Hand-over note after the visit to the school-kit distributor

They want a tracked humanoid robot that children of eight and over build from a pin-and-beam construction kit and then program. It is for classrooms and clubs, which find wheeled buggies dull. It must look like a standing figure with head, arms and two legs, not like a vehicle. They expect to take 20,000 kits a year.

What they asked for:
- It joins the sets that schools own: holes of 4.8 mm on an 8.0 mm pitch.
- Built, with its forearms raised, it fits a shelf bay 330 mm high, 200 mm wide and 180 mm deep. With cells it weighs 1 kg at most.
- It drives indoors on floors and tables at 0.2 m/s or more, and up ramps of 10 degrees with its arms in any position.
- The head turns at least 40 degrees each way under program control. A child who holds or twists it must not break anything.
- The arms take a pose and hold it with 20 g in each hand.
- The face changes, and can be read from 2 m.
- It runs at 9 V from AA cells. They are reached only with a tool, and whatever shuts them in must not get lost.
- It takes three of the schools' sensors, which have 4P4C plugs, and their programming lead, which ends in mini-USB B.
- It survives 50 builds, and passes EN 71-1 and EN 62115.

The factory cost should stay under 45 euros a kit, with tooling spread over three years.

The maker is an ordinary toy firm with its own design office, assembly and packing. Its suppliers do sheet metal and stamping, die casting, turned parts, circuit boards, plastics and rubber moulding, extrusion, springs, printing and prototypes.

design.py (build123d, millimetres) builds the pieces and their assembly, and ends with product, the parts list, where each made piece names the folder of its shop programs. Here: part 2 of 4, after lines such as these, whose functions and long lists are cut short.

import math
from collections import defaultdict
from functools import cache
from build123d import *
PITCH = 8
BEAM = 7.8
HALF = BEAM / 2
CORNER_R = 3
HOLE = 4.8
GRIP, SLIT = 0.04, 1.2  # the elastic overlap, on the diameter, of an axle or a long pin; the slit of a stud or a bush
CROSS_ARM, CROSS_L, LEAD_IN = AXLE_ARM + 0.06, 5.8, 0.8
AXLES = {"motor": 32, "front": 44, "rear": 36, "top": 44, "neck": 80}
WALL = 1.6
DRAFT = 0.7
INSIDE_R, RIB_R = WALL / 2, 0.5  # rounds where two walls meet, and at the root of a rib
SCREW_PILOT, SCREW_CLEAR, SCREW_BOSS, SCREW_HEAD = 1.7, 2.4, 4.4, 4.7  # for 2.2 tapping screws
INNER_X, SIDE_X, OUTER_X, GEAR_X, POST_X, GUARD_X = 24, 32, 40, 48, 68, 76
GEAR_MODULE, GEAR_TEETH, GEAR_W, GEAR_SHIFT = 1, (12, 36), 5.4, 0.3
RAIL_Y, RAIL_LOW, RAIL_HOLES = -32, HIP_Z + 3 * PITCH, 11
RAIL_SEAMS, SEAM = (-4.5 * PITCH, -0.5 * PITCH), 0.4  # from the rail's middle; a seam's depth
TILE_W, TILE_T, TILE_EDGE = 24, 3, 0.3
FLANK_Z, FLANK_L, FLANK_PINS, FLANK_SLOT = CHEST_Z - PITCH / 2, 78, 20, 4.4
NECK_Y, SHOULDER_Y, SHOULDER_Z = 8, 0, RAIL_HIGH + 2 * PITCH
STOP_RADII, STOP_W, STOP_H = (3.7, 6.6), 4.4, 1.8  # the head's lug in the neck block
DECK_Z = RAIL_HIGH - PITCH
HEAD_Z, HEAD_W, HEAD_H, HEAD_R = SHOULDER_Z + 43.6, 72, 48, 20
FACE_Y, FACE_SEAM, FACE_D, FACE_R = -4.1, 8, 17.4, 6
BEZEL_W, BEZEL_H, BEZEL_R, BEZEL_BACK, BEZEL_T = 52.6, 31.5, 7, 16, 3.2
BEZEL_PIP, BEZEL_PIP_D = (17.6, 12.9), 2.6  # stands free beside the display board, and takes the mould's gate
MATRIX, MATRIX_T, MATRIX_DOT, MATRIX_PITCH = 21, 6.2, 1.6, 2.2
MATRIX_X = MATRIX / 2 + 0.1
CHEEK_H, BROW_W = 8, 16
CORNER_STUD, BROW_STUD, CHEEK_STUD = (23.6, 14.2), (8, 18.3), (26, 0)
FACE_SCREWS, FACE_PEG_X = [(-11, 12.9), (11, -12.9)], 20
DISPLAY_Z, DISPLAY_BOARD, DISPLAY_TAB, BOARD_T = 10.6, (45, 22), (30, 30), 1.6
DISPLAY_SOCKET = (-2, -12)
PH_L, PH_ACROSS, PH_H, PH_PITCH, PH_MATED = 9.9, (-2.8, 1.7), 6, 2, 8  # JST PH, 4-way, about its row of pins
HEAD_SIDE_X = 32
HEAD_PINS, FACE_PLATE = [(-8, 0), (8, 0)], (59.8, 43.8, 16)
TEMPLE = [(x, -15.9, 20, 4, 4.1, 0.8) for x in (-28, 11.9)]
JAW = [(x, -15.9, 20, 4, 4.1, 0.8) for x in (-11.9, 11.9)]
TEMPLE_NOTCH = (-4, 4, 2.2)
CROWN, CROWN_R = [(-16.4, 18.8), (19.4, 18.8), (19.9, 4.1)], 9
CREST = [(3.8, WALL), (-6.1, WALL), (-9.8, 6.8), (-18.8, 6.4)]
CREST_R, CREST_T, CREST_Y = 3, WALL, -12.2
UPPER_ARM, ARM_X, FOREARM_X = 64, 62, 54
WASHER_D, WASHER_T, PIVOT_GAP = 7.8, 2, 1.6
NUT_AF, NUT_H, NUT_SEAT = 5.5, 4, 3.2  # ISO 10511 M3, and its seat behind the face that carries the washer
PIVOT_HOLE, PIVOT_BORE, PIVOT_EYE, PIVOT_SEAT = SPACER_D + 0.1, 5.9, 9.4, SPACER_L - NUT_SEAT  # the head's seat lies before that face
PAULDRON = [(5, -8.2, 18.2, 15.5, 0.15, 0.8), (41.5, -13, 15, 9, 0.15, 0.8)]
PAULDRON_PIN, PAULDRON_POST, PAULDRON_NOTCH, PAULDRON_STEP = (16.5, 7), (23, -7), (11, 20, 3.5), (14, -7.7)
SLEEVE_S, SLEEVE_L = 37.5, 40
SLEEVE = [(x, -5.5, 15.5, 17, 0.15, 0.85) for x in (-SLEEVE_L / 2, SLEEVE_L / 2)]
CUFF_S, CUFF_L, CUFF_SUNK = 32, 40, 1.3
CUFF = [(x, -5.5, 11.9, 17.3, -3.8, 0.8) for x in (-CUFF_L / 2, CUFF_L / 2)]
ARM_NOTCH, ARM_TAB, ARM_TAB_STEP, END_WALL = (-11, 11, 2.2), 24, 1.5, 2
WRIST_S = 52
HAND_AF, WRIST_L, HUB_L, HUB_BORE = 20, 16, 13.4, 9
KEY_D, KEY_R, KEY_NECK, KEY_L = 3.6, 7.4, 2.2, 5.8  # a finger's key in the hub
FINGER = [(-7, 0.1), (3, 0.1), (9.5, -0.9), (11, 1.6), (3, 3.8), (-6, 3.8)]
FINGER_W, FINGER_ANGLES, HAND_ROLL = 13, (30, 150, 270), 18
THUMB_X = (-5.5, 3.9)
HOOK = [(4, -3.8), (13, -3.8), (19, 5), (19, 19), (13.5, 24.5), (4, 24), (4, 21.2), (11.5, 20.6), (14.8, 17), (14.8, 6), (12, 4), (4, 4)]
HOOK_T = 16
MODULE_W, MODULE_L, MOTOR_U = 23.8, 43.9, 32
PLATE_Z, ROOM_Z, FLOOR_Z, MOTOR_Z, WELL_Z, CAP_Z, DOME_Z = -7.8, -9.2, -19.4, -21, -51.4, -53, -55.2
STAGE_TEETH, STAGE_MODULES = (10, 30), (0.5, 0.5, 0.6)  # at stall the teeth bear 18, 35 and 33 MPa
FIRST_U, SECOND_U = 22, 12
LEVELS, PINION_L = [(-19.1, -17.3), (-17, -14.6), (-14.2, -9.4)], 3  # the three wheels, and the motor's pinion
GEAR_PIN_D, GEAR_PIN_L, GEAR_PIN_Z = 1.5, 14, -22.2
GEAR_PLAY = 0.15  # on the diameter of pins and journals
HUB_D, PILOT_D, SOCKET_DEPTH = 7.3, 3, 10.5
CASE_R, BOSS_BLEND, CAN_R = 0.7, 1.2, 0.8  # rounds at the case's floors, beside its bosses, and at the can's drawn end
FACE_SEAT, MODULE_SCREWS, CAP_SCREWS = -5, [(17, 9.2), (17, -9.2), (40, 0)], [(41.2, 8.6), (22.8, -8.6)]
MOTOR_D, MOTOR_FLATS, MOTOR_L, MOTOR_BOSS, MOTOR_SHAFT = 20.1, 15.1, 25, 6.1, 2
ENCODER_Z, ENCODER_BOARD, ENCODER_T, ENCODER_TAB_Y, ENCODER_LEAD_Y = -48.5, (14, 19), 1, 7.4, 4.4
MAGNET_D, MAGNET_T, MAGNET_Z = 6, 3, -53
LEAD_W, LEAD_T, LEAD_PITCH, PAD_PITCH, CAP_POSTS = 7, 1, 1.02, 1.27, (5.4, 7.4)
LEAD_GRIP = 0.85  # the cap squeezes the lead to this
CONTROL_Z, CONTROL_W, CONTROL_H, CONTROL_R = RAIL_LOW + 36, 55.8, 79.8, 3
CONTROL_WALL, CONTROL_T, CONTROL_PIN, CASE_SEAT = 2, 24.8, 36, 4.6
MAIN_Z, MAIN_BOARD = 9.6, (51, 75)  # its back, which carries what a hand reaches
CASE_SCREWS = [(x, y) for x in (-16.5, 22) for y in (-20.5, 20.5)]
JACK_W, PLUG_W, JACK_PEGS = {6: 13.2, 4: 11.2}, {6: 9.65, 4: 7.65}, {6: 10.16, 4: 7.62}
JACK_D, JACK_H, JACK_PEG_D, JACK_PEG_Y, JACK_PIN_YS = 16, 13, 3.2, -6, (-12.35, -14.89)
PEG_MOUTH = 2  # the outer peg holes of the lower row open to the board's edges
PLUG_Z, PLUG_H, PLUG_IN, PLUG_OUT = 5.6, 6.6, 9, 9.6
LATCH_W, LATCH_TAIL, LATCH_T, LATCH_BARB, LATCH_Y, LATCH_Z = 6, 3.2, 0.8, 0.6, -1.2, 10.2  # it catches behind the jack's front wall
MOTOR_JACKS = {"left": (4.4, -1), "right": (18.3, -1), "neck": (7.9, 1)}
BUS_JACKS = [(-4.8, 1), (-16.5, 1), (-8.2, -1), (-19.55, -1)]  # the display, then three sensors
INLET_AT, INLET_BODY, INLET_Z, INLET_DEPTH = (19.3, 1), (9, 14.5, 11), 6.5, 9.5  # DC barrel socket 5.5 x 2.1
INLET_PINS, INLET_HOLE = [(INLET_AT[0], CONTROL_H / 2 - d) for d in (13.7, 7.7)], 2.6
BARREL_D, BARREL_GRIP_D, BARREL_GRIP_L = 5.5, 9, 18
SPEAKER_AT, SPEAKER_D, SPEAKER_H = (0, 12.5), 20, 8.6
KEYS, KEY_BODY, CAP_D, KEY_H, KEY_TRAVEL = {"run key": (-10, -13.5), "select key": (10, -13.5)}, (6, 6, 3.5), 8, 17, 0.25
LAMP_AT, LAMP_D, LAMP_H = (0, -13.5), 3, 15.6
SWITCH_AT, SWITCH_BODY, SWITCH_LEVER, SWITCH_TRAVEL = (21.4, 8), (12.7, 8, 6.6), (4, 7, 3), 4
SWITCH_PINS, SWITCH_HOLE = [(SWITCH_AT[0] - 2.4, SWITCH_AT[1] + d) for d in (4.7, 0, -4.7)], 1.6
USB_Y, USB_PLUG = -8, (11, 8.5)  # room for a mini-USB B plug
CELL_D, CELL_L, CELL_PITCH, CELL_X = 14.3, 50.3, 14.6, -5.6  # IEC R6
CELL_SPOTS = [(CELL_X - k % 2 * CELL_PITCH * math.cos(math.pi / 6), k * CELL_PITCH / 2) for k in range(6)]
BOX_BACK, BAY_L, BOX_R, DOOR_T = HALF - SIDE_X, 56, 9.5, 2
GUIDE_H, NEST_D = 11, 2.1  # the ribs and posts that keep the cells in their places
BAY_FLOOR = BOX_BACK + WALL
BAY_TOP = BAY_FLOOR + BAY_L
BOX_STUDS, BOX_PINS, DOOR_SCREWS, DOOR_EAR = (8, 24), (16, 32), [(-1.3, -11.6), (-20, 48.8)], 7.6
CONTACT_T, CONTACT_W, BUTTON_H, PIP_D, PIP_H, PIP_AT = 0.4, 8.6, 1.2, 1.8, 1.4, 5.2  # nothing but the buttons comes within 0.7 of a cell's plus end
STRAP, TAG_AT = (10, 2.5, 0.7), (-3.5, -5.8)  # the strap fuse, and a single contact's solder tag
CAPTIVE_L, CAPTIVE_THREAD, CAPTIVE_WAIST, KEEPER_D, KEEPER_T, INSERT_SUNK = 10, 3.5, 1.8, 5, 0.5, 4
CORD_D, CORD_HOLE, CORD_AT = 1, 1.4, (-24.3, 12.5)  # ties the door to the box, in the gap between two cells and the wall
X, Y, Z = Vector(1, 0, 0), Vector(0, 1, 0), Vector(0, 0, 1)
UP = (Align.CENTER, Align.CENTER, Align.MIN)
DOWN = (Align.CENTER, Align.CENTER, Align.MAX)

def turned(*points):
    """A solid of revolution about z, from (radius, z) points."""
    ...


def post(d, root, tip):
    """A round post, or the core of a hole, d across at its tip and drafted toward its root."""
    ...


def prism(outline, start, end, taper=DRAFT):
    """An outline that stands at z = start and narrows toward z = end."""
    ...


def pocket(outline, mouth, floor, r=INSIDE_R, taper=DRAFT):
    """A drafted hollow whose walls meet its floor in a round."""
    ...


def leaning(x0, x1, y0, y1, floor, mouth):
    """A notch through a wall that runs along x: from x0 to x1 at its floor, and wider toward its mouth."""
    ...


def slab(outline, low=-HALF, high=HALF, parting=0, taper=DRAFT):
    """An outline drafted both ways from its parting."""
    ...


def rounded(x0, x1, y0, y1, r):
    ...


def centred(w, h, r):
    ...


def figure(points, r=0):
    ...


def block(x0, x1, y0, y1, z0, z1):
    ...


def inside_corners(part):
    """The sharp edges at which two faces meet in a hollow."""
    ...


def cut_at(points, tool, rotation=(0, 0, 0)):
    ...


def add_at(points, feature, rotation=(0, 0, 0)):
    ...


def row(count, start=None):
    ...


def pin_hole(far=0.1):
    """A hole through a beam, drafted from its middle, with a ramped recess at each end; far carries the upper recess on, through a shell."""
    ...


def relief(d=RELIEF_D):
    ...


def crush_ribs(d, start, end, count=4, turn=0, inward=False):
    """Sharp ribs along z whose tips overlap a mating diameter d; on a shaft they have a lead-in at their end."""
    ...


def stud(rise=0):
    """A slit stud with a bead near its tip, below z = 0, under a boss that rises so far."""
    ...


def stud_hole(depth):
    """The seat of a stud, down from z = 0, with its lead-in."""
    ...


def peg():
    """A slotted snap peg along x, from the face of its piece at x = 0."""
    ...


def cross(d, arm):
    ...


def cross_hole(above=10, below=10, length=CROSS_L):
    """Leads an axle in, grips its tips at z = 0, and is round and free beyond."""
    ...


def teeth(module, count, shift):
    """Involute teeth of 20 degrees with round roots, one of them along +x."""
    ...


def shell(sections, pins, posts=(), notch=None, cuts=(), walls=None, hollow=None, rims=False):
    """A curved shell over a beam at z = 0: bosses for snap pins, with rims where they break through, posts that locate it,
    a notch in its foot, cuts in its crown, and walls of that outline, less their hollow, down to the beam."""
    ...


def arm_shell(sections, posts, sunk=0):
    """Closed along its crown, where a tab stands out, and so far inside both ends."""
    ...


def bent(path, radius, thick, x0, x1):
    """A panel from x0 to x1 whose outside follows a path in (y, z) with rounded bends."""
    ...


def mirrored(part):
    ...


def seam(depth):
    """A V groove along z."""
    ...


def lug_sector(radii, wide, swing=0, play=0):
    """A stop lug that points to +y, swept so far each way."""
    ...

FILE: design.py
# ---- Head; the pieces of the face have z forward, from the front of the head frames


def face_form(inset, back=0):
    """The rounded front of the head, so far inside its surface."""
    top = FACE_D if not inset else BEZEL_BACK - inset * 0.9
    with BuildPart() as form:
        add(prism(centred(HEAD_W - 2 * inset, HEAD_H - 2 * inset, HEAD_R - inset), back, top))
        fillet(form.edges().group_by(Axis.Z)[-1], FACE_R - inset)
    return form.part


@cache
def face_ring():
    with BuildPart() as ring:
        add(face_form(0, FACE_SEAM))
        add(face_form(WALL), mode=Mode.SUBTRACT)
        add(prism(centred(BEZEL_W + 0.3, BEZEL_H + 0.3, BEZEL_R), FACE_D + 1, BEZEL_BACK), mode=Mode.SUBTRACT)
    return ring.part


def face_segment(x0, x1, y0, y1, stud_at):
    posts = BEZEL_PIP[0] + BEZEL_PIP_D / 2 + 0.4
    with BuildPart() as segment:
        add_at([(*stud_at, BEAM)], stud(FACE_D - BEAM))
        add(face_form(WALL / 2), mode=Mode.INTERSECT)
        add(face_ring())
        add(block(x0, x1, y0, y1, -1, 30), mode=Mode.INTERSECT)
        add([block(-MATRIX - 0.6, MATRIX + 0.6, -MATRIX_X - 0.4, MATRIX_X + 0.4, 0, 30), block(-posts, posts, -15.2, 15.2, 0, 30)], mode=Mode.SUBTRACT)
    return segment.part


@cache
def make_face_corner(side=1):
    part = face_segment(BROW_W + 0.1, 40, CHEEK_H / 2 + 0.1, 40, CORNER_STUD)
    return part if side > 0 else mirrored(part)


@cache
def make_brow():
    return face_segment(0.1, BROW_W - 0.1, 0, 40, BROW_STUD)


@cache
def make_cheek():
    return face_segment(0, 40, 0.1 - CHEEK_H / 2, CHEEK_H / 2 - 0.1, CHEEK_STUD)


def four(x, y):
    return list(dict.fromkeys((a * x, b * y) for a in (1, -1) for b in (1, -1)))


FACE_PLATE_BACK, FACE_SCREW_Z = 4.6, 7.1


@cache
def make_face_plate():
    pegs = four(FACE_PEG_X, PITCH / 2)
    with BuildPart() as plate:
        add(slab(centred(*FACE_PLATE), FACE_PLATE_BACK, BEAM, FACE_PLATE_BACK + 1))
        add_at([(-FACE_PEG_X, 0), (FACE_PEG_X, 0)], prism(centred(BEAM, BEAM + PITCH, CORNER_R), FACE_PLATE_BACK + 0.5, 0))
        add_at(FACE_SCREWS, post(SCREW_HEAD + 1.1, BEAM - 0.5, DISPLAY_Z))
        cut_at([(x, y, HALF) for x, y in pegs], pin_hole())
        cut_at([(x, y, BEAM) for at in (CORNER_STUD, BROW_STUD, CHEEK_STUD) for x, y in four(*at)], stud_hole(3.4))
        cut_at(FACE_SCREWS, post(SCREW_CLEAR, FACE_PLATE_BACK - 0.1, DISPLAY_Z + 0.1))
        cut_at(FACE_SCREWS, post(SCREW_HEAD, FACE_PLATE_BACK - 0.1, FACE_SCREW_Z))
        window = rounded(-PH_L / 2 - 0.7, PH_L / 2 + 0.7, -PH_ACROSS[1] - 0.7, 0.7 - PH_ACROSS[0], 0.5)
        cut_at([DISPLAY_SOCKET], prism(window, FACE_PLATE_BACK - 0.1, BEAM + 0.1))
    return plate.part


@cache
def make_bezel():
    front, board = BEZEL_BACK + BEZEL_T, DISPLAY_Z + BOARD_T
    with BuildPart() as bezel:
        add(prism(centred(BEZEL_W, BEZEL_H, BEZEL_R), BEZEL_BACK, front))
        fillet(bezel.edges().group_by(Axis.Z)[-1], 1)
        add(prism(centred(BEZEL_W - 5, BEZEL_H - 4, BEZEL_R - 2.5), front, front - 1.2, 20), mode=Mode.SUBTRACT)
        add_at([(x, y) for a, y in FACE_SCREWS for x in (a, -a)], post(SCREW_BOSS - 0.2, BEZEL_BACK + 0.5, board))
        add_at([BEZEL_PIP], post(BEZEL_PIP_D, BEZEL_BACK + 0.5, board))
        add(prism(centred(2 * MATRIX + 0.6, MATRIX + 0.4, 0.3), BEZEL_BACK - 0.1, front), mode=Mode.SUBTRACT)
        cut_at(FACE_SCREWS, post(SCREW_PILOT, board - 0.1, front - 2.1))
    return bezel.part


@cache
def make_display_board():
    with BuildPart() as board:
        with BuildSketch() as outline:
            Rectangle(*DISPLAY_BOARD)
            Rectangle(*DISPLAY_TAB)
            fillet(outline.vertices(), 1.5)
            with Locations(*FACE_SCREWS):
                Circle(SCREW_CLEAR / 2, mode=Mode.SUBTRACT)
        extrude(amount=BOARD_T)
    return board.part


def matrix_dots():
    with BuildPart() as dots:
        with GridLocations(MATRIX_PITCH, MATRIX_PITCH, 8, 8):
            Cylinder(MATRIX_DOT / 2, MATRIX_T - 0.1, align=UP)
        Box(MATRIX - 1.6, MATRIX - 1.6, 3, align=UP)
    return dots.part


@cache
def make_matrix_reflector():
    with BuildPart() as reflector:
        Box(MATRIX, MATRIX, MATRIX_T, align=UP)
        chamfer(reflector.edges().group_by(Axis.Z)[-1], 0.3)
        add([matrix_dots(), matrix_dots().moved(Pos(0, 0, 0.2))], mode=Mode.SUBTRACT)
    return reflector.part


@cache
def make_matrix_lenses():
    """The tinted resin that fills all 64 wells."""
    return matrix_dots()


@cache
def make_head_frame():
    """Two lie one on the other, keyed to the neck axle at the origin; their side bars show."""
    edge, inside, horn = HEAD_SIDE_X + HALF, HEAD_SIDE_X - HALF, FACE_PLATE[0] / 2 + 0.3
    front, back = -PITCH - HALF, PITCH + HALF
    half = [(horn, front), (horn, front - PITCH), (edge, front - PITCH), (edge, back), (inside, back), (inside, HALF)]
    with BuildPart() as frame:
        with BuildSketch(mode=Mode.PRIVATE) as outline:
            Polygon(*half, *[(-x, y) for x, y in half[::-1]], align=None)
            fillet(outline.vertices().group_by(Axis.Y)[-1], CORNER_R)
            fillet(outline.vertices().filter_by(lambda v: v.Y < 5), 0.8)
        add(slab(outline.sketch))
        chamfer(frame.faces().sort_by(Axis.Z)[0].outer_wire().edges() + frame.faces().sort_by(Axis.Z)[-1].outer_wire().edges(), TILE_EDGE)
        cut_at([(x, y) for x in row(9) for y in row(3) if abs(x) > inside or y < 0 or (y == 0 and x)], pin_hole())
        cut_at([(x, -PITCH / 2) for x in row(8)] + [(s * (edge + horn) / 2, y) for s in (1, -1) for y in (-13.2, -17.2)], relief())
        cut_at([(-edge, PITCH / 2), (edge, PITCH / 2)], seam(2 * SEAM))
        add(cross_hole(), mode=Mode.SUBTRACT)
        add_at([(-FACE_PEG_X, front), (FACE_PEG_X, front)], peg(), (0, 0, -90))
    return frame.part


@cache
def make_temple(side=1):
    part = shell(TEMPLE, [(0, 0)], [(-PITCH, 0)], TEMPLE_NOTCH)
    return part if side > 0 else mirrored(part)


@cache
def make_jaw():
    return shell(JAW, [(0, 0)], [(0, -PITCH)], TEMPLE_NOTCH)


@cache
def make_crown():
    """Closes the middle of the head above, and takes the crest; its post rests on the neck axle's end."""
    top, seats = CROWN[0][1], [(x, CREST_Y) for x in row(4)]
    with BuildPart() as crown:
        add(bent(CROWN, CROWN_R, WALL, 0.1 - BROW_W, BROW_W - 0.1))
        add_at([(x, y, HALF) for x, y in HEAD_PINS], stud(top - HALF - WALL / 2))
        add(post(2.6, top - WALL / 2, DECK_Z - HALF + AXLES["neck"] - 0.2 - HEAD_Z - PITCH / 2))
        add(prism(rounded(0.3 - BROW_W, BROW_W - 0.3, CREST_Y - 3.7, CREST_Y + 3.7, CORNER_R), top - 0.8, top - 3.6))
        cut_at([(x, y, top) for x, y in seats], stud_hole(3.8))
    return crown.part


@cache
def make_throat():
    """Closes it below, where the axle passes; its lug stops a hand that turns the head too far."""
    top = CROWN[0][1]
    with BuildPart() as throat:
        add(bent(CROWN, CROWN_R, WALL, 0.1 - BROW_W, BROW_W - 0.1))
        add_at(HEAD_PINS, post(BEAM - 0.3, top - WALL / 2, PITCH - HALF))
        cut_at([(x, y, PITCH) for x, y in HEAD_PINS], pin_hole(top))
        extrude(lug_sector(STOP_RADII, STOP_W).moved(Pos(0, 0, top - 0.2)), STOP_H + 0.2, dir=Z)
        Hole(HOLE / 2 + 0.2)
    return throat.part


@cache
def make_crest():
    with BuildPart() as crest:
        add(bent(CREST, CREST_R, CREST_T, 0.2 - BROW_W / 2, BROW_W / 2 - 0.2))
        add_at([(x, 0) for x in row(2)], stud())
    return crest.part


# ---- Arms and hands


@cache
def make_arm_frame():
    """The shoulder axis is x, which starts in the side layer; the elbow lies UPPER_ARM below it. A driver reaches both screws from outside."""
    near, bone, inner = HALF + PIVOT_GAP, ARM_X - SIDE_X, FOREARM_X - SIDE_X
    lug, top, low, end = PAULDRON_PIN[0] + HALF, PAULDRON_PIN[1] + HALF - 0.3, -SLEEVE_S - PITCH - HALF, -UPPER_ARM - HALF
    cap, eye = 3 * PITCH + HALF, inner + near
    outline = [(near, -5.5), (inner - HALF, -5.5), (inner - HALF, low), (bone - HALF, low), (bone - HALF, end + 12), (eye, end + 9), (eye, end)]
    outline += [(bone + HALF, end), (bone + HALF, -20), (cap, -14), (cap, HALF), (lug + 2, HALF), (lug, top), (lug - BEAM, top), (lug - BEAM - 2, 5.5), (near, 5.5)]
    rows = row(4, -SLEEVE_S - PITCH)
    holes = [PAULDRON_PIN, PAULDRON_POST, (inner + 1, -14), (bone, rows[0] - PITCH)]
    holes += [(x, y) for x in (inner, bone) for y in rows if (x, y) != (bone, rows[-1])]
    with BuildPart() as frame:
        add(slab(figure(outline, 1.2)))
        with Locations(Plane.YZ.offset(near + END_WALL)):
            Cylinder(PIVOT_EYE / 2, cap - near - END_WALL - 1, align=UP)
        cut_at(holes, pin_hole())
        cut_at([(inner + 4, y + 4) for y in rows[:-1]] + [(bone - 0.5, rows[-1] - 0.8), (inner + 5, -17.8)], relief())
        for bore in (post(PIVOT_BORE, 25, PIVOT_SEAT), post(PIVOT_HOLE, PIVOT_SEAT + 0.1, 0)):
            cut_at([(HALF, 0), (inner + HALF, -UPPER_ARM)], bore, (0, 90, 0))
    return frame.part


@cache
def make_pauldron(side=1):
    (end, _, _, foot, _, _), (step_x, step_y) = PAULDRON[0], PAULDRON_STEP
    wall = figure([(end, step_y), (end + END_WALL, step_y), (end + END_WALL, foot), (end, foot)])
    part = shell(PAULDRON, [PAULDRON_PIN], [PAULDRON_POST], PAULDRON_NOTCH, [block(0, step_x, -30, step_y, 0, 30)], wall, rims=True)
    return part if side > 0 else mirrored(part)


@cache
def make_sleeve():
    return arm_shell(SLEEVE, [(-PITCH, 0), (PITCH, 0)])


@cache
def make_cuff():
    return arm_shell(CUFF, [(-2 * PITCH, 0), (2 * PITCH, 0)], CUFF_SUNK)


LINK_HOLES = row(5, WRIST_S - 36)


@cache
def make_elbow_link(side=1):
    """The upper bar of the forearm, with the elbow's eye at the origin: the washer lies on +z, the nut in a pocket behind."""
    bar = [(PITCH, 0.1), (WRIST_S - 0.1, 0.1), (WRIST_S - 0.1, BEAM + 0.1), (PITCH, BEAM + 0.1)]
    with BuildPart() as link:
        with BuildSketch(mode=Mode.PRIVATE) as outline:
            Polygon((0, -HALF), (HALF - 1, -HALF + 0.6), *bar, (-1, HALF), align=None)
            fillet(outline.vertices().filter_by(lambda v: abs(v.X - PITCH) < 0.01), 1.5)
            Circle(PIVOT_EYE / 2)
        add(slab(outline.sketch))
        cut_at([(PITCH + 0.5, 4)], pin_hole())
        add(prism(hexagon(NUT_AF + 0.2, 0.2), -HALF - 0.1, HALF - NUT_SEAT), mode=Mode.SUBTRACT)
        add(crush_ribs(NUT_AF, HALF - NUT_SEAT + 0.1, -2, 3, 90, inward=True))
        Hole(PIVOT_HOLE / 2)
        cut_at([(x, 4) for x in LINK_HOLES], pin_hole(), (90, 0, 0))
        add_at([(WRIST_S - 0.1, 4)], peg())
    return mirrored(link.part) if side > 0 else link.part


@cache
def make_wrist_link():
    with BuildPart() as link:
        add(slab(rounded(LINK_HOLES[0] - HALF, WRIST_S - 0.1, -HALF, HALF, 0.8)))
        cut_at([(x, 0) for x in LINK_HOLES], pin_hole())
        add_at([(WRIST_S - 0.1, 0)], peg())
    return link.part


def hexagon(across, r=0.8):
    return figure([(across / math.sqrt(3) * math.cos(k * math.pi / 3), across / math.sqrt(3) * math.sin(k * math.pi / 3)) for k in range(6)], r)


SPIGOT_D, SPIGOT_L = 15.6, 7.8


@cache
def make_wrist():
    """Snaps on the forearm's two pegs; the hand's axis is z, and a rib stands behind each finger."""
    top = WRIST_L - HALF
    with BuildPart() as wrist:
        add(prism(hexagon(HAND_AF + 0.4), top, -HALF), rotation=(0, 0, -HAND_ROLL))
        with PolarLocations(HAND_AF / 2, 3, FINGER_ANGLES[0] - HAND_ROLL):
            add(prism(centred(3.6, 10, 1.2), top, top - 2.4, 15))
        add(post(SPIGOT_D - 0.1, top, HALF), mode=Mode.SUBTRACT)
        cut_at([(0, -4), (0, 4)], pin_hole())
        cut_at([(-6.2, 0), (6.2, 0)], prism(centred(4.4, 7, 2), -HALF - 0.1, HALF - WALL))
    return wrist.part


def keyways():
    floor = HUB_L - KEY_L
    with BuildPart() as tools:
        with PolarLocations(KEY_R, 3, FINGER_ANGLES[0]):
            add([post(KEY_D, HUB_L, floor), prism(rounded(0, 4.5, -KEY_NECK / 2 - 0.08, KEY_NECK / 2 + 0.08, 0.3), HUB_L, floor)])
    return tools.part


@cache
def make_claw_hub():
    """Its ribbed spigot is pressed into the wrist; three keyways at its front take the fingers."""
    with BuildPart() as hub:
        add(slab(hexagon(HAND_AF), 0, HUB_L, HUB_L - KEY_L / 2))
        add([post(SPIGOT_D - 0.2, 0, -SPIGOT_L), crush_ribs(SPIGOT_D + 0.05, 0.1, -SPIGOT_L / 2, 6)])
        add([post(SPIGOT_D - 2 * WALL - 0.4, -SPIGOT_L, HUB_L - KEY_L - WALL - 1), post(HUB_BORE, HUB_L, HUB_L - KEY_L - 1)], mode=Mode.SUBTRACT)
        add(keyways(), mode=Mode.SUBTRACT)
    return hub.part


@cache
def make_finger():
    """Points along x from the hub's front; y is outward from the hub's flat."""
    sunk = KEY_R - HAND_AF / 2
    with BuildPart() as finger:
        add(slab(figure(FINGER, 0.6), -FINGER_W / 2, FINGER_W / 2, taper=3))
        for key in (post(KEY_D - 0.08, 0, -KEY_L), crush_ribs(KEY_D + 0.04, 0, -3.4, turn=45)):
            add_at([(0, sunk)], key, (0, 90, 0))
        add(block(-KEY_L, 0, sunk, 0.6, 0.03 - KEY_NECK / 2, KEY_NECK / 2 - 0.03))
    return finger.part


@cache
def make_thumb():
    """Snaps on the forearm's two pegs, and has two studs for the hook."""
    with BuildPart() as thumb:
        add(slab(rounded(*THUMB_X, -BEAM - 0.1, BEAM + 0.1, 1)))
        cut_at([(0, -4), (0, 4)], pin_hole())
        add_at([(THUMB_X[1] - 0.02, -4), (THUMB_X[1] - 0.02, 4)], stud(), (0, -90, 0))
    return thumb.part


@cache
def make_hook():
    with BuildPart() as hook:
        add(slab(figure(HOOK), -HOOK_T / 2, HOOK_T / 2, taper=DRAFT))
        chamfer([e for s in (0, -1) for e in hook.faces().sort_by(Axis.Z)[s].edges()], 0.9)
        cut_at([(HOOK[0][0], 0, -4), (HOOK[0][0], 0, 4)], stud_hole(6.5), (0, -90, 0))
    return hook.part


# ---- Motor module: a can motor, three spur stages and an encoder


def module_outline(inset=0):
    r = MODULE_W / 2 - inset
    with BuildSketch() as outline:
        with BuildLine():
            ThreePointArc((0, r), (-r, 0), (0, -r))
            FilletPolyline((0, -r), (MODULE_L - inset, -r), (MODULE_L - inset, r), (0, r), radius=2.6 - inset)
        make_face()
    return outline.sketch


def well_outline(inset=0):
    r = MODULE_W / 2 - inset
    return rounded(MOTOR_U - r, MOTOR_U + r, -r, r, max(2.6 - inset, 0.5))


def bossed(outline, screws):
    """A room's outline less the bosses of its screws, which blend into its walls; a boss on the centre line is tied to the end wall."""
    d = SCREW_BOSS - 0.2
    with BuildSketch() as room:
        add(outline)
        for x, y in screws:
            with Locations((x, y)):
                Circle(d / 2, mode=Mode.SUBTRACT)
                if y == 0:
                    Rectangle(d, d, align=(Align.MIN, Align.CENTER), mode=Mode.SUBTRACT)
        fillet([v for v in room.vertices() if any(math.dist((v.X, v.Y), s) < d for s in screws) and outline.wire().distance_to(v) < 0.01], BOSS_BLEND)
    return room.sketch


CASE_PARTING, FACE_PARTING = MOTOR_Z + 0.3, FACE_SEAT - 0.6


@cache
def make_motor_case():
    pins = [(FIRST_U, 0), (SECOND_U, 0)]
    with BuildPart() as case:
        add(slab(module_outline(), MOTOR_Z, ROOM_Z, CASE_PARTING, 0.55))
        add(pocket(bossed(module_outline(1.5), MODULE_SCREWS), ROOM_Z, FLOOR_Z, CASE_R, 0.55), mode=Mode.SUBTRACT)
        add(prism(well_outline(0.02), MOTOR_Z, WELL_Z, 0.55))
        add(pocket(bossed(well_outline(1.45), CAP_SCREWS), WELL_Z, MOTOR_Z, CASE_R, 0.55), mode=Mode.SUBTRACT)
        add_at([(SECOND_U, 0)], post(3.5, FLOOR_Z - 0.5, LEVELS[1][0] - 0.1))
        add_at(pins, post(3.8, MOTOR_Z + 0.2, GEAR_PIN_Z - 1.2))
        for s in (1, -1):
            x = MOTOR_U + s * (MOTOR_FLATS / 2 + 1.55)
            add([block(x - 1.5, x + 1.5, y - 0.6, y + 0.6, MOTOR_Z - 2.9, MOTOR_Z) for y in (-3.5, 3.5)])
        cut_at(pins, Solid.make_cylinder(GEAR_PIN_D / 2 - 0.01, 8, Plane.XY.offset(GEAR_PIN_Z)))
        cut_at(MODULE_SCREWS, post(SCREW_PILOT, ROOM_Z + 0.1, ROOM_Z - 6.5))
        cut_at(CAP_SCREWS, post(SCREW_PILOT, WELL_Z - 0.1, WELL_Z + 6.5))
        cut_at([(MOTOR_U, 0)], Solid.make_cylinder(MOTOR_BOSS / 2 + 0.05, 3, Plane.XY.offset(MOTOR_Z - 0.5)))
        add(Solid.make_cylinder((PILOT_D + GEAR_PLAY) / 2, 3, Plane.XY.offset(MOTOR_Z - 0.5)), mode=Mode.SUBTRACT)
        add(block(MOTOR_U - LEAD_W / 2, MOTOR_U + LEAD_W / 2, 9.5, MODULE_W, WELL_Z - 1, WELL_Z + LEAD_GRIP), mode=Mode.SUBTRACT)
    return case.part


@cache
def make_gear_plate():
    """The output's journal; its stepped holes hold the upper ends of the gear pins, and keep them in."""
    with BuildPart() as plate:
        add(prism(module_outline(0.1), ROOM_Z, PLATE_Z))
        add_at([(FIRST_U, 0)], post(3.5, ROOM_Z + 0.5, LEVELS[2][0]))
        Hole((HUB_D + GEAR_PLAY) / 2)
        r, end = GEAR_PIN_D / 2 + 0.03, GEAR_PIN_Z + GEAR_PIN_L + 0.05
        cut_at([(FIRST_U, 0), (SECOND_U, 0)], turned((0, FLOOR_Z), (r, FLOOR_Z), (r, end), (0.5, end), (0.5, 0), (0, 0)))
        with Locations(*MODULE_SCREWS):
            Hole(SCREW_CLEAR / 2)
    return plate.part


@cache
def make_motor_face():
    """Has the pin holes by which the module is built in."""
    far = lambda x, y: min(math.dist((x, y), s) for s in MODULE_SCREWS)
    holes = [(x, y, -HALF) for x in row(7, -PITCH) for y in row(3) if (x, y) != (0, 0) and (x >= 0 or y == 0) and far(x, y) > 4]
    with BuildPart() as face:
        add(slab(module_outline(), PLATE_Z, 0, FACE_PARTING))
        cut_at(holes, pin_hole())
        cut_at([(x, y, -HALF) for x in row(4, 12) for y in (-4, 4)], relief())
        cut_at([(-5.8, y, -HALF) for y in (-5.8, 5.8)], relief(3.8))
        add(post(HUB_D + 0.3, 0.1, PLATE_Z - 0.1), mode=Mode.SUBTRACT)
        cut_at(MODULE_SCREWS, post(SCREW_CLEAR, FACE_SEAT + 0.1, PLATE_Z - 0.1))
        for x, y in MODULE_SCREWS:
            cut_at([(x, y * 1.22)], prism(centred(SCREW_HEAD + 0.2, SCREW_HEAD + 0.3 + abs(y) * 0.44, SCREW_HEAD / 2), 0.1, FACE_SEAT))
    return face.part


@cache
def make_motor_cap():
    """Its posts press the encoder board, and through it the motor, home; the dome clears the magnet."""
    with BuildPart() as cap:
        add(prism(well_outline(0.3), WELL_Z, CAP_Z))
        add_at([(MOTOR_U, 0)], post(MAGNET_D + 4.4, CAP_Z + 0.5, DOME_Z))
        cut_at([(MOTOR_U, 0)], post(MAGNET_D + 1.4, WELL_Z + 0.1, DOME_Z + 1.4))
        add_at([(MOTOR_U + x, y) for x, y in four(*CAP_POSTS)], post(1.8, WELL_Z - 0.5, ENCODER_Z))
        with Locations(*[(x, y, WELL_Z) for x, y in CAP_SCREWS]):
            Hole(SCREW_CLEAR / 2)
    return cap.part


@cache
def make_motor_pinion():
    with BuildPart() as pinion:
        extrude(teeth(STAGE_MODULES[0], STAGE_TEETH[0], GEAR_SHIFT), PINION_L)
        Hole(MOTOR_SHAFT / 2 - 0.01)
    return pinion.part


@cache
def make_cluster_gear(stage):
    """The wheel of one stage, from z = 0, under the pinion of the next."""
    low, high = LEVELS[stage]
    with BuildPart() as gear:
        extrude(teeth(STAGE_MODULES[stage], STAGE_TEETH[1], -GEAR_SHIFT), high - low)
        extrude(teeth(STAGE_MODULES[stage + 1], STAGE_TEETH[0], GEAR_SHIFT), LEVELS[stage + 1][1] - low + (0.3 if stage == 0 else 0.1))
        if stage == 0:
            Cylinder(1.8, 0.2, align=DOWN)
        Hole((GEAR_PIN_D + GEAR_PLAY) / 2)
    return gear.part


@cache
def make_output_gear():
    (low, high), r = LEVELS[2], HUB_D / 2
    with BuildPart() as gear:
        extrude(teeth(STAGE_MODULES[2], STAGE_TEETH[1], -GEAR_SHIFT).moved(Pos(0, 0, low)), high - low)
        pilot = [(2, FLOOR_Z + 0.1), (PILOT_D / 2, FLOOR_Z + 0.1), (PILOT_D / 2, MOTOR_Z + 0.1), (0, MOTOR_Z + 0.1)]
        add(turned((0, -0.2), (r - 0.1, -0.2), (r, PLATE_Z), (r, low), (2.1, low), *pilot))
        add(turned((r, low), (2 * r - 0.4, low), (2 * r - 0.7, low + 2.2), (r + 0.3, low + 2.2)), mode=Mode.SUBTRACT)
        cut_at([(0, 0, 1.5 - SOCKET_DEPTH)], cross_hole(SOCKET_DEPTH, length=CROSS_L + 2) & block(-4, 4, -4, 4, -1.4, SOCKET_DEPTH))
    return gear.part


@cache
def make_motor_can():
    """Size 130, with a boss at each end; its flats face x."""
    with BuildPart() as motor:
        for inset, length in ((0, MOTOR_L - 5), (0.5, MOTOR_L)):
            with BuildSketch():
                Circle(MOTOR_D / 2 - inset)
                Rectangle(MOTOR_FLATS - 2 * inset, MOTOR_D, mode=Mode.INTERSECT)
            extrude(amount=-length)
        fillet(motor.faces().sort_by(Axis.Z)[-1].edges().filter_by(GeomType.CIRCLE), CAN_R)
        Cylinder(MOTOR_BOSS / 2, 1.5, align=UP)
        with Locations((0, 0, -MOTOR_L)):
            Cylinder(MOTOR_BOSS / 2, 1.5, align=DOWN)
            with Locations((0, -ENCODER_TAB_Y), (0, ENCODER_TAB_Y)):
                Box(1.6, 0.4, 2.55, align=DOWN)
        Hole(MOTOR_SHAFT / 2 + 0.02)
        add(Solid.make_cylinder(6.2, MOTOR_L - 4, Plane.XY.offset(2 - MOTOR_L)), mode=Mode.SUBTRACT)
    return motor.part

@cache
def make_motor_rotor():
    """Its shaft is knurled where the pinion sits."""
    r, front, back = MOTOR_SHAFT / 2, LEVELS[0][0] + PINION_L - 0.1 - MOTOR_Z, MAGNET_Z - 0.2 - MOTOR_Z
    armature = [(r, -2.1), (2, -2.1), (2, -4), (5.9, -4), (5.9, -18), (2, -18), (2, 2.1 - MOTOR_L), (r, 2.1 - MOTOR_L)]
    with BuildPart() as rotor:
        add(turned((0, front), (r, front), *armature, (r, back), (0, back)))
        add(crush_ribs(MOTOR_SHAFT, LEVELS[0][0] - MOTOR_Z, front - 0.2, 6))
    return rotor.part


@cache
def make_magnet():
    with BuildPart() as magnet:
        Cylinder(MAGNET_D / 2, MAGNET_T, align=UP)
        Hole(MOTOR_SHAFT / 2 + 0.02)
    return magnet.part


@cache
def make_encoder_board():
    with BuildPart() as board:
        with BuildSketch():
            add(centred(*ENCODER_BOARD, 2.5))
            Circle(1.6, mode=Mode.SUBTRACT)
            with Locations((0, -ENCODER_TAB_Y), (0, ENCODER_TAB_Y)):
                Circle(0.9, mode=Mode.SUBTRACT)
        extrude(amount=ENCODER_T)
    return board.part


# ---- Controller: the lid lies against the robot's back, and the case behind it has the ports and keys


def control_room(floor):
    """The hollow of the lid or the case, from their seam."""
    return pocket(centred(CONTROL_W - 2 * CONTROL_WALL, CONTROL_H - 2 * CONTROL_WALL, CONTROL_R / 2), BEAM, floor, CONTROL_WALL / 2)


def port_place(x, end):
    """The middle of a socket's mouth, on the back of the board; it looks along +y."""
    return Location((x, end * CONTROL_H / 2, MAIN_Z), (0, 0, 90 - 90 * end))


def port_row(end):
    """How far the sockets at one end reach across."""
    ports = [(*at, JACK_W[6]) for at in MOTOR_JACKS.values()] + [(*at, JACK_W[4]) for at in BUS_JACKS] + [(*INLET_AT, INLET_BODY[0])]
    edges = [x + s * wide / 2 for x, at, wide in ports if at == end for s in (1, -1)]
    return min(edges), max(edges)


def port_notch(end, play, inner, outer):
    """Round the row of sockets at one end, open to the seam; it steps down over the power socket."""
    (first, last), ys = port_row(end), sorted(end * (CONTROL_H / 2 + d) for d in (-inner, outer))
    top, low = (MAIN_Z + high + 0.1 for high in (JACK_H, INLET_BODY[2]))
    if end != INLET_AT[1]:
        return leaning(first - play, last + play, *ys, top, BEAM - 1)
    return leaning(first - play, INLET_AT[0] - INLET_BODY[0] / 2 - 0.1, *ys, top, BEAM - 1) + leaning(first, last + play, *ys, low, BEAM - 1)


def side_notch(y, wide, floor):
    """In the wall at +x, open to the seam."""
    mouth = BEAM + math.copysign(1, BEAM - floor)
    return Rot(0, 0, 90) * leaning(y - wide / 2, y + wide / 2, -CONTROL_W, 1.5 * CONTROL_WALL + 0.2 - CONTROL_W / 2, floor, mouth)


def usb_notch(way):
    """The part of the opening for the USB plug that lies in the lid (-1) or in the case (1)."""
    wide, high = USB_PLUG
    return side_notch(USB_Y, wide, MAIN_Z - BOARD_T - 1.7 + way * high / 2)


def control_notches():
    """In the case's walls: for the row of sockets at each end, the switch's lever and the USB plug."""
    lever = side_notch(SWITCH_AT[1], SWITCH_LEVER[0] + SWITCH_TRAVEL + 1, MAIN_Z + (SWITCH_BODY[2] + SWITCH_LEVER[2] + 1) / 2)
    return [port_notch(end, 0.2, 2 * CONTROL_WALL, CONTROL_T) for end in (1, -1)] + [lever, usb_notch(1)]


@cache
def make_control_lid():
    """A tray with four ears for pins. Its tongues close the notches under the sockets, and locate the case."""
    ears, boss = four(SIDE_X, CONTROL_PIN), SCREW_HEAD + 2.4
    with BuildPart() as lid:
        with BuildSketch(mode=Mode.PRIVATE) as outline:
            Rectangle(CONTROL_W, CONTROL_H)
            with Locations((0, -CONTROL_PIN), (0, CONTROL_PIN)):
                Rectangle(2 * SIDE_X + BEAM, CONTROL_H - 2 * CONTROL_PIN)
            fillet(outline.vertices().filter_by(lambda v: abs(v.X) > SIDE_X), CORNER_R)
        add(prism(outline.sketch, BEAM, 0))
        add(control_room(CONTROL_WALL), mode=Mode.SUBTRACT)
        for end in (1, -1):
            add(port_notch(end, 0, CONTROL_WALL, 0) & block(-CONTROL_W, CONTROL_W, -CONTROL_H, CONTROL_H, BEAM, MAIN_Z - 0.1))
        add_at(CASE_SCREWS, post(boss, 1, CASE_SEAT + WALL))
        add_at([at for at in CASE_SCREWS if at[0] > 0], prism(rounded(0, 4.6, -boss / 2 + 0.3, boss / 2 - 0.3, 0.3), 1, CASE_SEAT + WALL))
        add_at(CASE_SCREWS, post(SCREW_BOSS + 0.4, CASE_SEAT, MAIN_Z - BOARD_T))
        cut_at([(x, y, HALF) for x, y in ears], pin_hole())
        cut_at(CASE_SCREWS, post(SCREW_HEAD, -0.1, CASE_SEAT))
        cut_at(CASE_SCREWS, post(SCREW_CLEAR, CASE_SEAT - 0.1, MAIN_Z))
        add(usb_notch(-1), mode=Mode.SUBTRACT)
    return lid.part


@cache
def make_control_case():
    """Its four bosses clamp the board on those of the lid."""
    roof = CONTROL_T - CONTROL_WALL
    with BuildPart() as case:
        add(prism(centred(CONTROL_W, CONTROL_H, CONTROL_R), BEAM, CONTROL_T))
        chamfer(case.edges().group_by(Axis.Z)[-1], 0.6)
        add([control_room(roof), *control_notches()], mode=Mode.SUBTRACT)
        add_at(CASE_SCREWS, post(SCREW_BOSS, roof + 0.5, MAIN_Z))
        cut_at(CASE_SCREWS, post(SCREW_PILOT, MAIN_Z - 0.1, MAIN_Z + 8))
        with Locations(*KEYS.values()):
            Hole(CAP_D / 2 + 0.3)
        with Locations(LAMP_AT):
            Hole(LAMP_D / 2 + 0.2)
        with Locations(SPEAKER_AT):
            for radius, count in ((0, 1), (3.8, 6), (7.4, 12)):
                with PolarLocations(radius, count):
                    Hole(1.1)
    return case.part


def jack_pegs(ways):
    return [(s * JACK_PEGS[ways] / 2, JACK_PEG_Y) for s in (1, -1)]


def board_pegs():
    """Where the pegs of all jacks stand in the main board."""
    jacks = [(6, at) for at in MOTOR_JACKS.values()] + [(4, at) for at in BUS_JACKS]
    return [(x + dx, end * (CONTROL_H / 2 + dy)) for ways, (x, end) in jacks for dx, dy in jack_pegs(ways)]


@cache
def make_main_board():
    """Lies in the controller with its chips toward the lid, so its x is the controller's -x."""
    with BuildPart() as board:
        with BuildSketch():
            add(centred(*MAIN_BOARD, 1.5))
            for places, d in ((CASE_SCREWS, SCREW_CLEAR), (board_pegs(), JACK_PEG_D), (INLET_PINS, INLET_HOLE), (SWITCH_PINS, SWITCH_HOLE)):
                with Locations(*[(-x, y) for x, y in places]):
                    Circle(d / 2, mode=Mode.SUBTRACT)
            with GridLocations(MAIN_BOARD[0], 0, 2, 1), Locations((0, -CONTROL_H / 2 - JACK_PEG_Y)):
                Rectangle(JACK_PEG_D, PEG_MOUTH, mode=Mode.SUBTRACT)
        extrude(amount=BOARD_T)
    return board.part


@cache
def make_jack(ways):
    """A modular jack on z = 0, with its mouth at y = 0; its contacts and solder pins are left out."""
    half, plug, top = JACK_W[ways] / 2, PLUG_W[ways] / 2 + 0.1, JACK_H - 0.8
    with BuildPart() as jack:
        add(block(-half, half, -JACK_D, 0, 0, JACK_H))
        add_at(jack_pegs(ways), Solid.make_cylinder(JACK_PEG_D / 2 - 0.05, 3, Plane.XY.offset(-3)))
        add(block(-plug, plug, -PLUG_IN, 1, PLUG_Z - PLUG_H / 2 - 0.1, PLUG_Z + PLUG_H / 2 + 0.1), mode=Mode.SUBTRACT)
        for wide, y, z in ((LATCH_W, 1, LATCH_Z), (LATCH_W, LATCH_Y, top), (LATCH_TAIL, 1, top)):
            add(block(-wide / 2 - 0.1, wide / 2 + 0.1, -PLUG_IN, y, PLUG_Z, z), mode=Mode.SUBTRACT)
    return jack.part


@cache
def make_modular_plug(ways):
    """Seated in its jack; a thumb presses the latch's tail to free it."""
    half, back, nose = PLUG_W[ways] / 2, PLUG_Z + PLUG_H / 2, 0.05 - PLUG_IN
    root, barb = Vector(nose, back), Vector(LATCH_Y - 0.1, LATCH_Z + LATCH_BARB)
    with BuildPart() as plug:
        add(block(-half, half, nose, PLUG_OUT, back - PLUG_H, back))
        for wide, tip in ((LATCH_W, barb), (LATCH_TAIL, root + (barb - root) * 1.9)):
            with BuildSketch(Plane.YZ):
                Polygon(root, root - Y * LATCH_T, tip - Y * LATCH_T, tip, align=None)
            extrude(amount=wide / 2, both=True)
    return plug.part


@cache
def make_display_socket():
    """JST PH header, standing on z = 0, with the notch that keys its plug."""
    back, front = PH_ACROSS
    with BuildPart() as socket:
        add(block(-PH_L / 2, PH_L / 2, back, front, 0, PH_H))
        add([block(0.5 - PH_L / 2, PH_L / 2 - 0.5, back + 0.5, front - 0.5, 1.2, PH_MATED), block(-2.5, 2.5, -3, 0, 2, PH_MATED)], mode=Mode.SUBTRACT)
    return socket.part


@cache
def make_display_plug():
    """JST PHR-4: 9.8 x 4.5 over its flange."""
    (back, front), half = PH_ACROSS, PH_L / 2
    with BuildPart() as plug:
        add(block(0.53 - half, half - 0.53, back + 0.53, front - 0.53, 1.2, PH_MATED))
        add([block(-2.4, 2.4, back, 0, 2.1, PH_MATED), block(0.05 - half, half - 0.05, back, front, PH_MATED - 1, PH_MATED)])
    return plug.part


@cache
def make_inlet():
    """A DC barrel socket on z = 0, with its mouth at y = 0; a leaf inside presses on the barrel."""
    wide, long, high = INLET_BODY
    with BuildPart() as inlet:
        add(block(-wide / 2, wide / 2, -long, 0, 0, high))
        bore = turned((1, -INLET_DEPTH), (BARREL_D / 2, -INLET_DEPTH), (BARREL_D / 2, -1), (3.2, 0), (0, 0), (0, -1), (1, -1.5))
        cut_at([(0, 0, INLET_Z)], bore, (-90, 0, 0))
    return inlet.part


@cache
def make_barrel_plug():
    """Its shoulder lies on z = 0, and its barrel points to -z."""
    r, grip, tip = BARREL_D / 2, BARREL_GRIP_D / 2, 0.1 - INLET_DEPTH
    return turned((0, 0), (1.05, 0), (1.05, tip), (r, tip), (r, 0), (grip, 0), (grip, 0.6 * BARREL_GRIP_L), (2.2, BARREL_GRIP_L), (0, BARREL_GRIP_L))


@cache
def make_speaker():
    """Boxed; it stands on z = 0 and sounds toward +z; its two pins are left out."""
    r = SPEAKER_D / 2
    return turned((0, 0), (r, 0), (r, SPEAKER_H), (r - 1.2, SPEAKER_H), (r - 1.5, SPEAKER_H - 0.6), (3, SPEAKER_H - 1.6), (0, SPEAKER_H - 1))


@cache
def make_key_body():
    with BuildPart() as body:
        Box(*KEY_BODY, align=UP)
        with Locations((0, 0, KEY_BODY[2])):
            Hole(1.85, 1 + KEY_TRAVEL)
    return body.part


@cache
def make_key_button():
    foot, r, cap = KEY_BODY[2] - 1, CAP_D / 2, KEY_H - 6
    return turned((0, foot), (1.75, foot), (1.75, cap), (r, cap), (r, KEY_H - 0.5), (r - 0.5, KEY_H), (0, KEY_H))


@cache
def make_lamp():
    """A leaded LED on its spacer."""
    r, flange = LAMP_D / 2, LAMP_H - 4.2
    with BuildPart() as lamp:
        add(turned((0, 0), (2, 0), (2, flange), (r, flange), (r, LAMP_H), (0, LAMP_H)))
        fillet(lamp.edges().group_by(Axis.Z)[-1], r - 0.2)
    return lamp.part


@cache
def make_switch_body():
    """A right-angle slide switch on z = 0; its lever points to +y."""
    with BuildPart() as body:
        Box(*SWITCH_BODY, align=UP)
        with Locations((0, SWITCH_BODY[1] / 2, SWITCH_BODY[2] / 2)):
            Box(SWITCH_LEVER[0] + SWITCH_TRAVEL + 0.1, 2, SWITCH_LEVER[2] + 0.2, mode=Mode.SUBTRACT)
    return body.part


@cache
def make_switch_lever():
    with BuildPart() as lever:
        with Locations((-SWITCH_TRAVEL / 2, SWITCH_BODY[1] / 2 - 0.95 + SWITCH_LEVER[1] / 2, SWITCH_BODY[2] / 2)):
            Box(*SWITCH_LEVER)
    return lever.part


# ---- Battery box: six cells lie across the chest, and come out to the left


def bay_outline(r):
    """Round the six cells, so far from their axes."""
    return Face(Wire.make_polygon([CELL_SPOTS[k] for k in (0, 4, 5, 1)]).offset_2d(r))


def eared(r):
    """With an ear for each of the door's screws."""
    with BuildSketch() as outline:
        add(bay_outline(r))
        for screw, cell in zip(DOOR_SCREWS, (CELL_SPOTS[0], CELL_SPOTS[-1])):
            with Locations((Vector(screw) + Vector(cell)) / 2):
                SlotCenterToCenter(math.dist(screw, cell), DOOR_EAR, math.degrees(math.atan2(screw[1] - cell[1], screw[0] - cell[0])))
    return outline.sketch


def cusps():
    """Between neighbours at the bay's wall, with x outward."""
    ring = [Vector(CELL_SPOTS[k]) for k in (0, 2, 4, 5, 3, 1)]
    return [Plane((a + b) / 2, (b - a).cross(Z), Z).location for a, b in zip(ring, ring[1:] + ring[:1])]


def nests():
    """Between each three neighbouring cells."""
    return [sum(map(Vector, CELL_SPOTS[k : k + 3]), Vector()) / 3 for k in range(4)]


def contact_places(door):
    """Each contact's poles and place; the even cells have their plus end at the door."""
    z, way, spots = (BAY_TOP, -Z, CELL_SPOTS) if door else (BAY_FLOOR, Z, CELL_SPOTS[1:])
    pairs = [(Vector(*a, z), Vector(*b, z)) for a, b in zip(spots[::2], spots[1::2])]
    places = [("+-", Plane((a + b) / 2, b - a, way).location) for a, b in pairs]
    along = pairs[0][1] - pairs[0][0]
    ends = [(pole, Plane((*CELL_SPOTS[k], z), along * s, way).location) for pole, k, s in (("-", 0, -1), ("+", -1, 1))]
    return places if door else places + ends


def pip_spots(poles):
    return [(s * ((len(poles) - 1) * CELL_PITCH / 2 + PIP_AT), 0) for s in (1, -1)]


def pips(door):
    return [place * Pos(*spot, -0.1) * Solid.make_cylinder(PIP_D / 2, PIP_H + 0.1) for poles, place in contact_places(door) for spot in pip_spots(poles)]


def wire_spots():
    """On the bay's floor, under the minus contact's tag and under the far end of the strap fuse."""
    (_, minus), (_, plus) = contact_places(False)[-2:]
    return [(minus * Pos(*TAG_AT)).position, (plus * Pos(-TAG_AT[0], TAG_AT[1])).position]


@cache
def make_battery_box():
    """Two studs hold its floor to the right side, and two pins its lug to the left."""
    low, ear = INNER_X - HALF, BAY_TOP - INSERT_SUNK - 7.5
    with BuildPart() as box:
        add(slab(bay_outline(BOX_R), BOX_BACK, BAY_TOP, INNER_X))
        add(slab(eared(BOX_R - 1), ear, BAY_TOP, INNER_X))
        add(slab(rounded(HALF - 1, NECK_Y + HALF, BOX_PINS[0] - HALF, BOX_PINS[1] + HALF, 1), low, low + BEAM, INNER_X))
        add(pocket(bay_outline(BOX_R - WALL + 0.05), BAY_TOP, BAY_FLOOR, taper=0.55), mode=Mode.SUBTRACT)
        add_at([cusp * Pos(0, 0, BAY_FLOOR - 0.1) for cusp in cusps()], prism(rounded(3, 8.2, -0.7, 0.7, 0.3), 0, GUIDE_H, 0.55))
        fillet(inside_corners(box.part).filter_by(lambda e: e.center().Z < BAY_FLOOR + GUIDE_H - 1), RIB_R)
        add(pips(False))
        add_at(nests(), post(NEST_D, BAY_FLOOR - 0.1, BAY_FLOOR + GUIDE_H))
        add_at([(0, y, BOX_BACK) for y in BOX_STUDS], stud())
        cut_at([(NECK_Y, y, INNER_X) for y in row(3, BOX_PINS[0])], pin_hole())
        cut_at(DOOR_SCREWS, post(KEEPER_D + 0.3, BAY_TOP + 0.1, BAY_TOP - INSERT_SUNK))
        cut_at(DOOR_SCREWS, post(3.2, BAY_TOP, ear + 1.5))
        cut_at(wire_spots(), post(1.4, 0.1, -WALL - 0.1))
        cut_at([(*CORD_AT, BAY_FLOOR)], post(CORD_HOLE, 0.3, -WALL - 0.1))
    return box.part


@cache
def make_battery_door():
    """Its rim stiffens it against the springs, six lugs centre it in the bay, and its stud takes the left flank panel."""
    face, rim, flank = BAY_TOP + DOOR_T, SIDE_X + HALF, FLANK_Z - FLANK_PINS - RAIL_LOW
    with BuildPart() as door:
        add(prism(eared(BOX_R - 0.1), BAY_TOP, face))
        add(prism(bay_outline(BOX_R - 0.3), face, rim))
        add(prism(bay_outline(BOX_R - 0.3 - WALL), rim, face), mode=Mode.SUBTRACT)
        add_at([(0, flank, rim + 0.2)], stud(rim + 0.3 - face), (180, 0, 0))
        for cusp, near in zip(cusps(), (3.1, 3.1, CONTACT_W / 2 + 0.3) * 2):
            add_at([cusp * Pos(0, 0, BAY_TOP)], prism(rounded(near, BOX_R - WALL - 0.1, -0.7, 0.7, 0.3), 0.1, -GUIDE_H))
        add(pips(True))
        add_at(nests(), post(NEST_D, BAY_TOP + 0.1, BAY_TOP - GUIDE_H))
        with Locations(*DOOR_SCREWS):
            Hole(1.4)
        cut_at([CORD_AT], post(CORD_HOLE, face + 0.1, BAY_TOP - 0.1))
    return door.part


@cache
def make_contact(poles):
    """A plate on z = 0, whose barbed holes push on two pips, with a conical spring for each "-" and a button for each "+". The spring is 9 long when free, and is drawn 0.2 into its cell."""
    reach = BAY_L - CELL_L - BUTTON_H + 0.2
    with BuildPart() as contact:
        with BuildSketch():
            SlotOverall(2 * pip_spots(poles)[0][0] + PIP_D + 3 * CONTACT_T, CONTACT_W)
            if len(poles) == 1:
                add(rounded(TAG_AT[0] - 1.5, TAG_AT[0] + 1.5, TAG_AT[1] - 1.5, 0, 0.5))
            else:
                with Locations((0, -CONTACT_W / 2), (0, CONTACT_W / 2)):
                    Circle(1.8, mode=Mode.SUBTRACT)
            with Locations(*pip_spots(poles)):
                Circle((PIP_D - 2 * GRIP) / 2, mode=Mode.SUBTRACT)
        extrude(amount=CONTACT_T)
        for k, pole in enumerate(poles):
            x = (k - (len(poles) - 1) / 2) * CELL_PITCH
            if pole == "+":
                add_at([(x, 0)], turned((0, BUTTON_H), (2, BUTTON_H), (3, 0.2), (2.7, 0.2), (1.9, 0.9), (0, 0.9)))
            else:
                add_at([(x, 0)], turned((1.6, reach), (2.2, reach), (4.2, 0.2), (3.6, 0.2)))
    return contact.part


@cache
def make_strap_fuse():
    with BuildPart() as fuse:
        Box(*STRAP, align=UP)
    return fuse.part


@cache
def make_cell():
    r = CELL_D / 2
    return turned((0, 0), (r - 0.4, 0), (r, 0.5), (r, CELL_L - 1.7), (r - 0.4, CELL_L - 1.2), (2.55, CELL_L - 1.2), (2.55, CELL_L), (0, CELL_L))


# ---- Fasteners


@cache
def make_screw(d, length, head, pointed=True):
    """A pan head screw with a cross recess; its shank points to -z."""
    r, high = d / 2, 0.8 * d
    tip = [(0.2, -length), (r, 0.8 * d - length)] if pointed else [(r, -length)]
    with BuildPart() as screw:
        add(turned((0, -length), *tip, (r, 0), (head / 2, 0), (head / 2, 0.55 * high), (head / 3, high), (0, high)))
        extrude(cross(d, 0.5).moved(Pos(0, 0, high)), -0.6 * high, mode=Mode.SUBTRACT)
    return screw.part


@cache
def make_captive_screw():
    """Waisted behind its thread, where a retaining washer slides."""
    with BuildPart() as screw:
        add(make_screw(2.5, CAPTIVE_L, 5, pointed=False))
        add(turned((CAPTIVE_WAIST / 2, 0), (2, 0), (2, CAPTIVE_THREAD - CAPTIVE_L), (CAPTIVE_WAIST / 2, CAPTIVE_THREAD - CAPTIVE_L)), mode=Mode.SUBTRACT)
    return screw.part


@cache
def make_ring(d, bore, length):
    """A washer or a spacer, on z = 0."""
    with BuildPart() as ring:
        Cylinder(d / 2, length, align=UP)
        Hole(bore / 2)
    return ring.part


@cache
def make_lock_nut():
    with BuildPart() as nut:
        extrude(hexagon(NUT_AF, 0), 2.4)
        add(turned((0, 2.4), (2.6, 2.4), (2.2, NUT_H), (0, NUT_H)))
        Hole(1.5)
    return nut.part


@cache
def make_insert():
    return turned((1.25, 0), (1.75, 0), (1.75, -4), (1.25, -4))


@cache
def make_gear_pin():
    return turned((0, 0), (GEAR_PIN_D / 2, 0), (GEAR_PIN_D / 2, GEAR_PIN_L), (0, GEAR_PIN_L))


# ---- Putting it together

PLACES, BODIES, JOINS, JOINTS, COUPLES, CABLES = defaultdict(list), defaultdict(list), [], [], [], []
SIDES = {1: "left", -1: "right"}


def flipped(v, side):
    v = Vector(v)
    return Vector(side * v.X, v.Y, v.Z)


def listed(v):
    return [round(c, 4) for c in v]


class Group:
    """What is put together aside. Places are given for the left side; side = -1 mirrors them, and base carries them."""

    def __init__(self, name, body="frame", side=1, base=Location()):
        self.name, self.body, self.side, self.base, self.steps = name, body, side, base, []

    def at(self, origin, x=X, z=Z):
        return self.base * Plane(*(flipped(v, self.side) for v in (origin, x, z))).location

    def point(self, p):
        return listed(self.at(p).position)

    def way(self, v):
        return listed(self.at(v).position - self.base.position)

    def step(self, names, way, travel):
        self.steps.append({"put": names, **({"from": self.way(way), "travel": travel} if way else {})})

    def copy(self, kind, place, body=None, **joins):
        PLACES[kind].append(place)
        name = f"{kind}-{len(PLACES[kind])}"
        BODIES[body or self.body].append(name)
        JOINS.extend([name, other, how] for how, others in joins.items() for other in others)
        return name

    def put(self, kind, place, way=None, travel=20, body=None, **joins):
        name = self.copy(kind, place, body, **joins)
        self.step([name], way, travel)
        return name

    def several(self, kind, places, way, travel=20, **joins):
        names = [self.copy(kind, place, **joins) for place in places]
        self.step(names, way, travel)
        return names

    def pins(self, holes, way, kind="Pin", body=None):
        """Pushes a pin into each (centre of a hole, its piece) from one side; a long pin's long end goes in first."""
        across = X if abs(way.X) < 0.5 else Y
        how = "press" if "long" in kind.lower() else "snap"
        names = [self.copy(kind, self.at(Vector(p) + way * PITCH / 2, -way, across), body, **{how: [piece]}) for p, piece in holes]
        self.step(names, way, 20)
        return names

    def take(self, group, way=None, travel=20):
        self.steps.append({"group": group.name, "steps": group.steps})
        self.step([f"@{group.name}"], way, travel)

    def hinge(self, name, at, axis, on="frame", **more):
        JOINTS.append({"name": name, "type": "hinge", "on": on, "moves": name, "at": self.point(at), "axis": listed(axis), **more})


def snap(piece, pins):
    JOINS.extend([piece, pin, "snap"] for pin in pins)


def heading(angle, u=X, v=Y):
    return u * math.cos(angle) + v * math.sin(angle)


def meshed(angle, toward, count, other):
    """The angle of a gear that lies that way from one which stands at this angle."""
    return toward + math.pi - math.pi / other + (toward - angle) * count / other


def lead(d, finish, *through):
    CABLES.append({"d": d, "finish": finish, "through": [[body, listed(p), listed(Vector(way).normalized())] for body, p, way in through]})


def flat_lead(cores, *through):
    """Cores side by side; each place is a body, a point, a direction, and the step from one core to the next."""
    for core in range(cores):
        lead(LEAD_T, "black plastic", *((body, Vector(p) + step * (core - (cores - 1) / 2), way) for body, p, way, step in through))
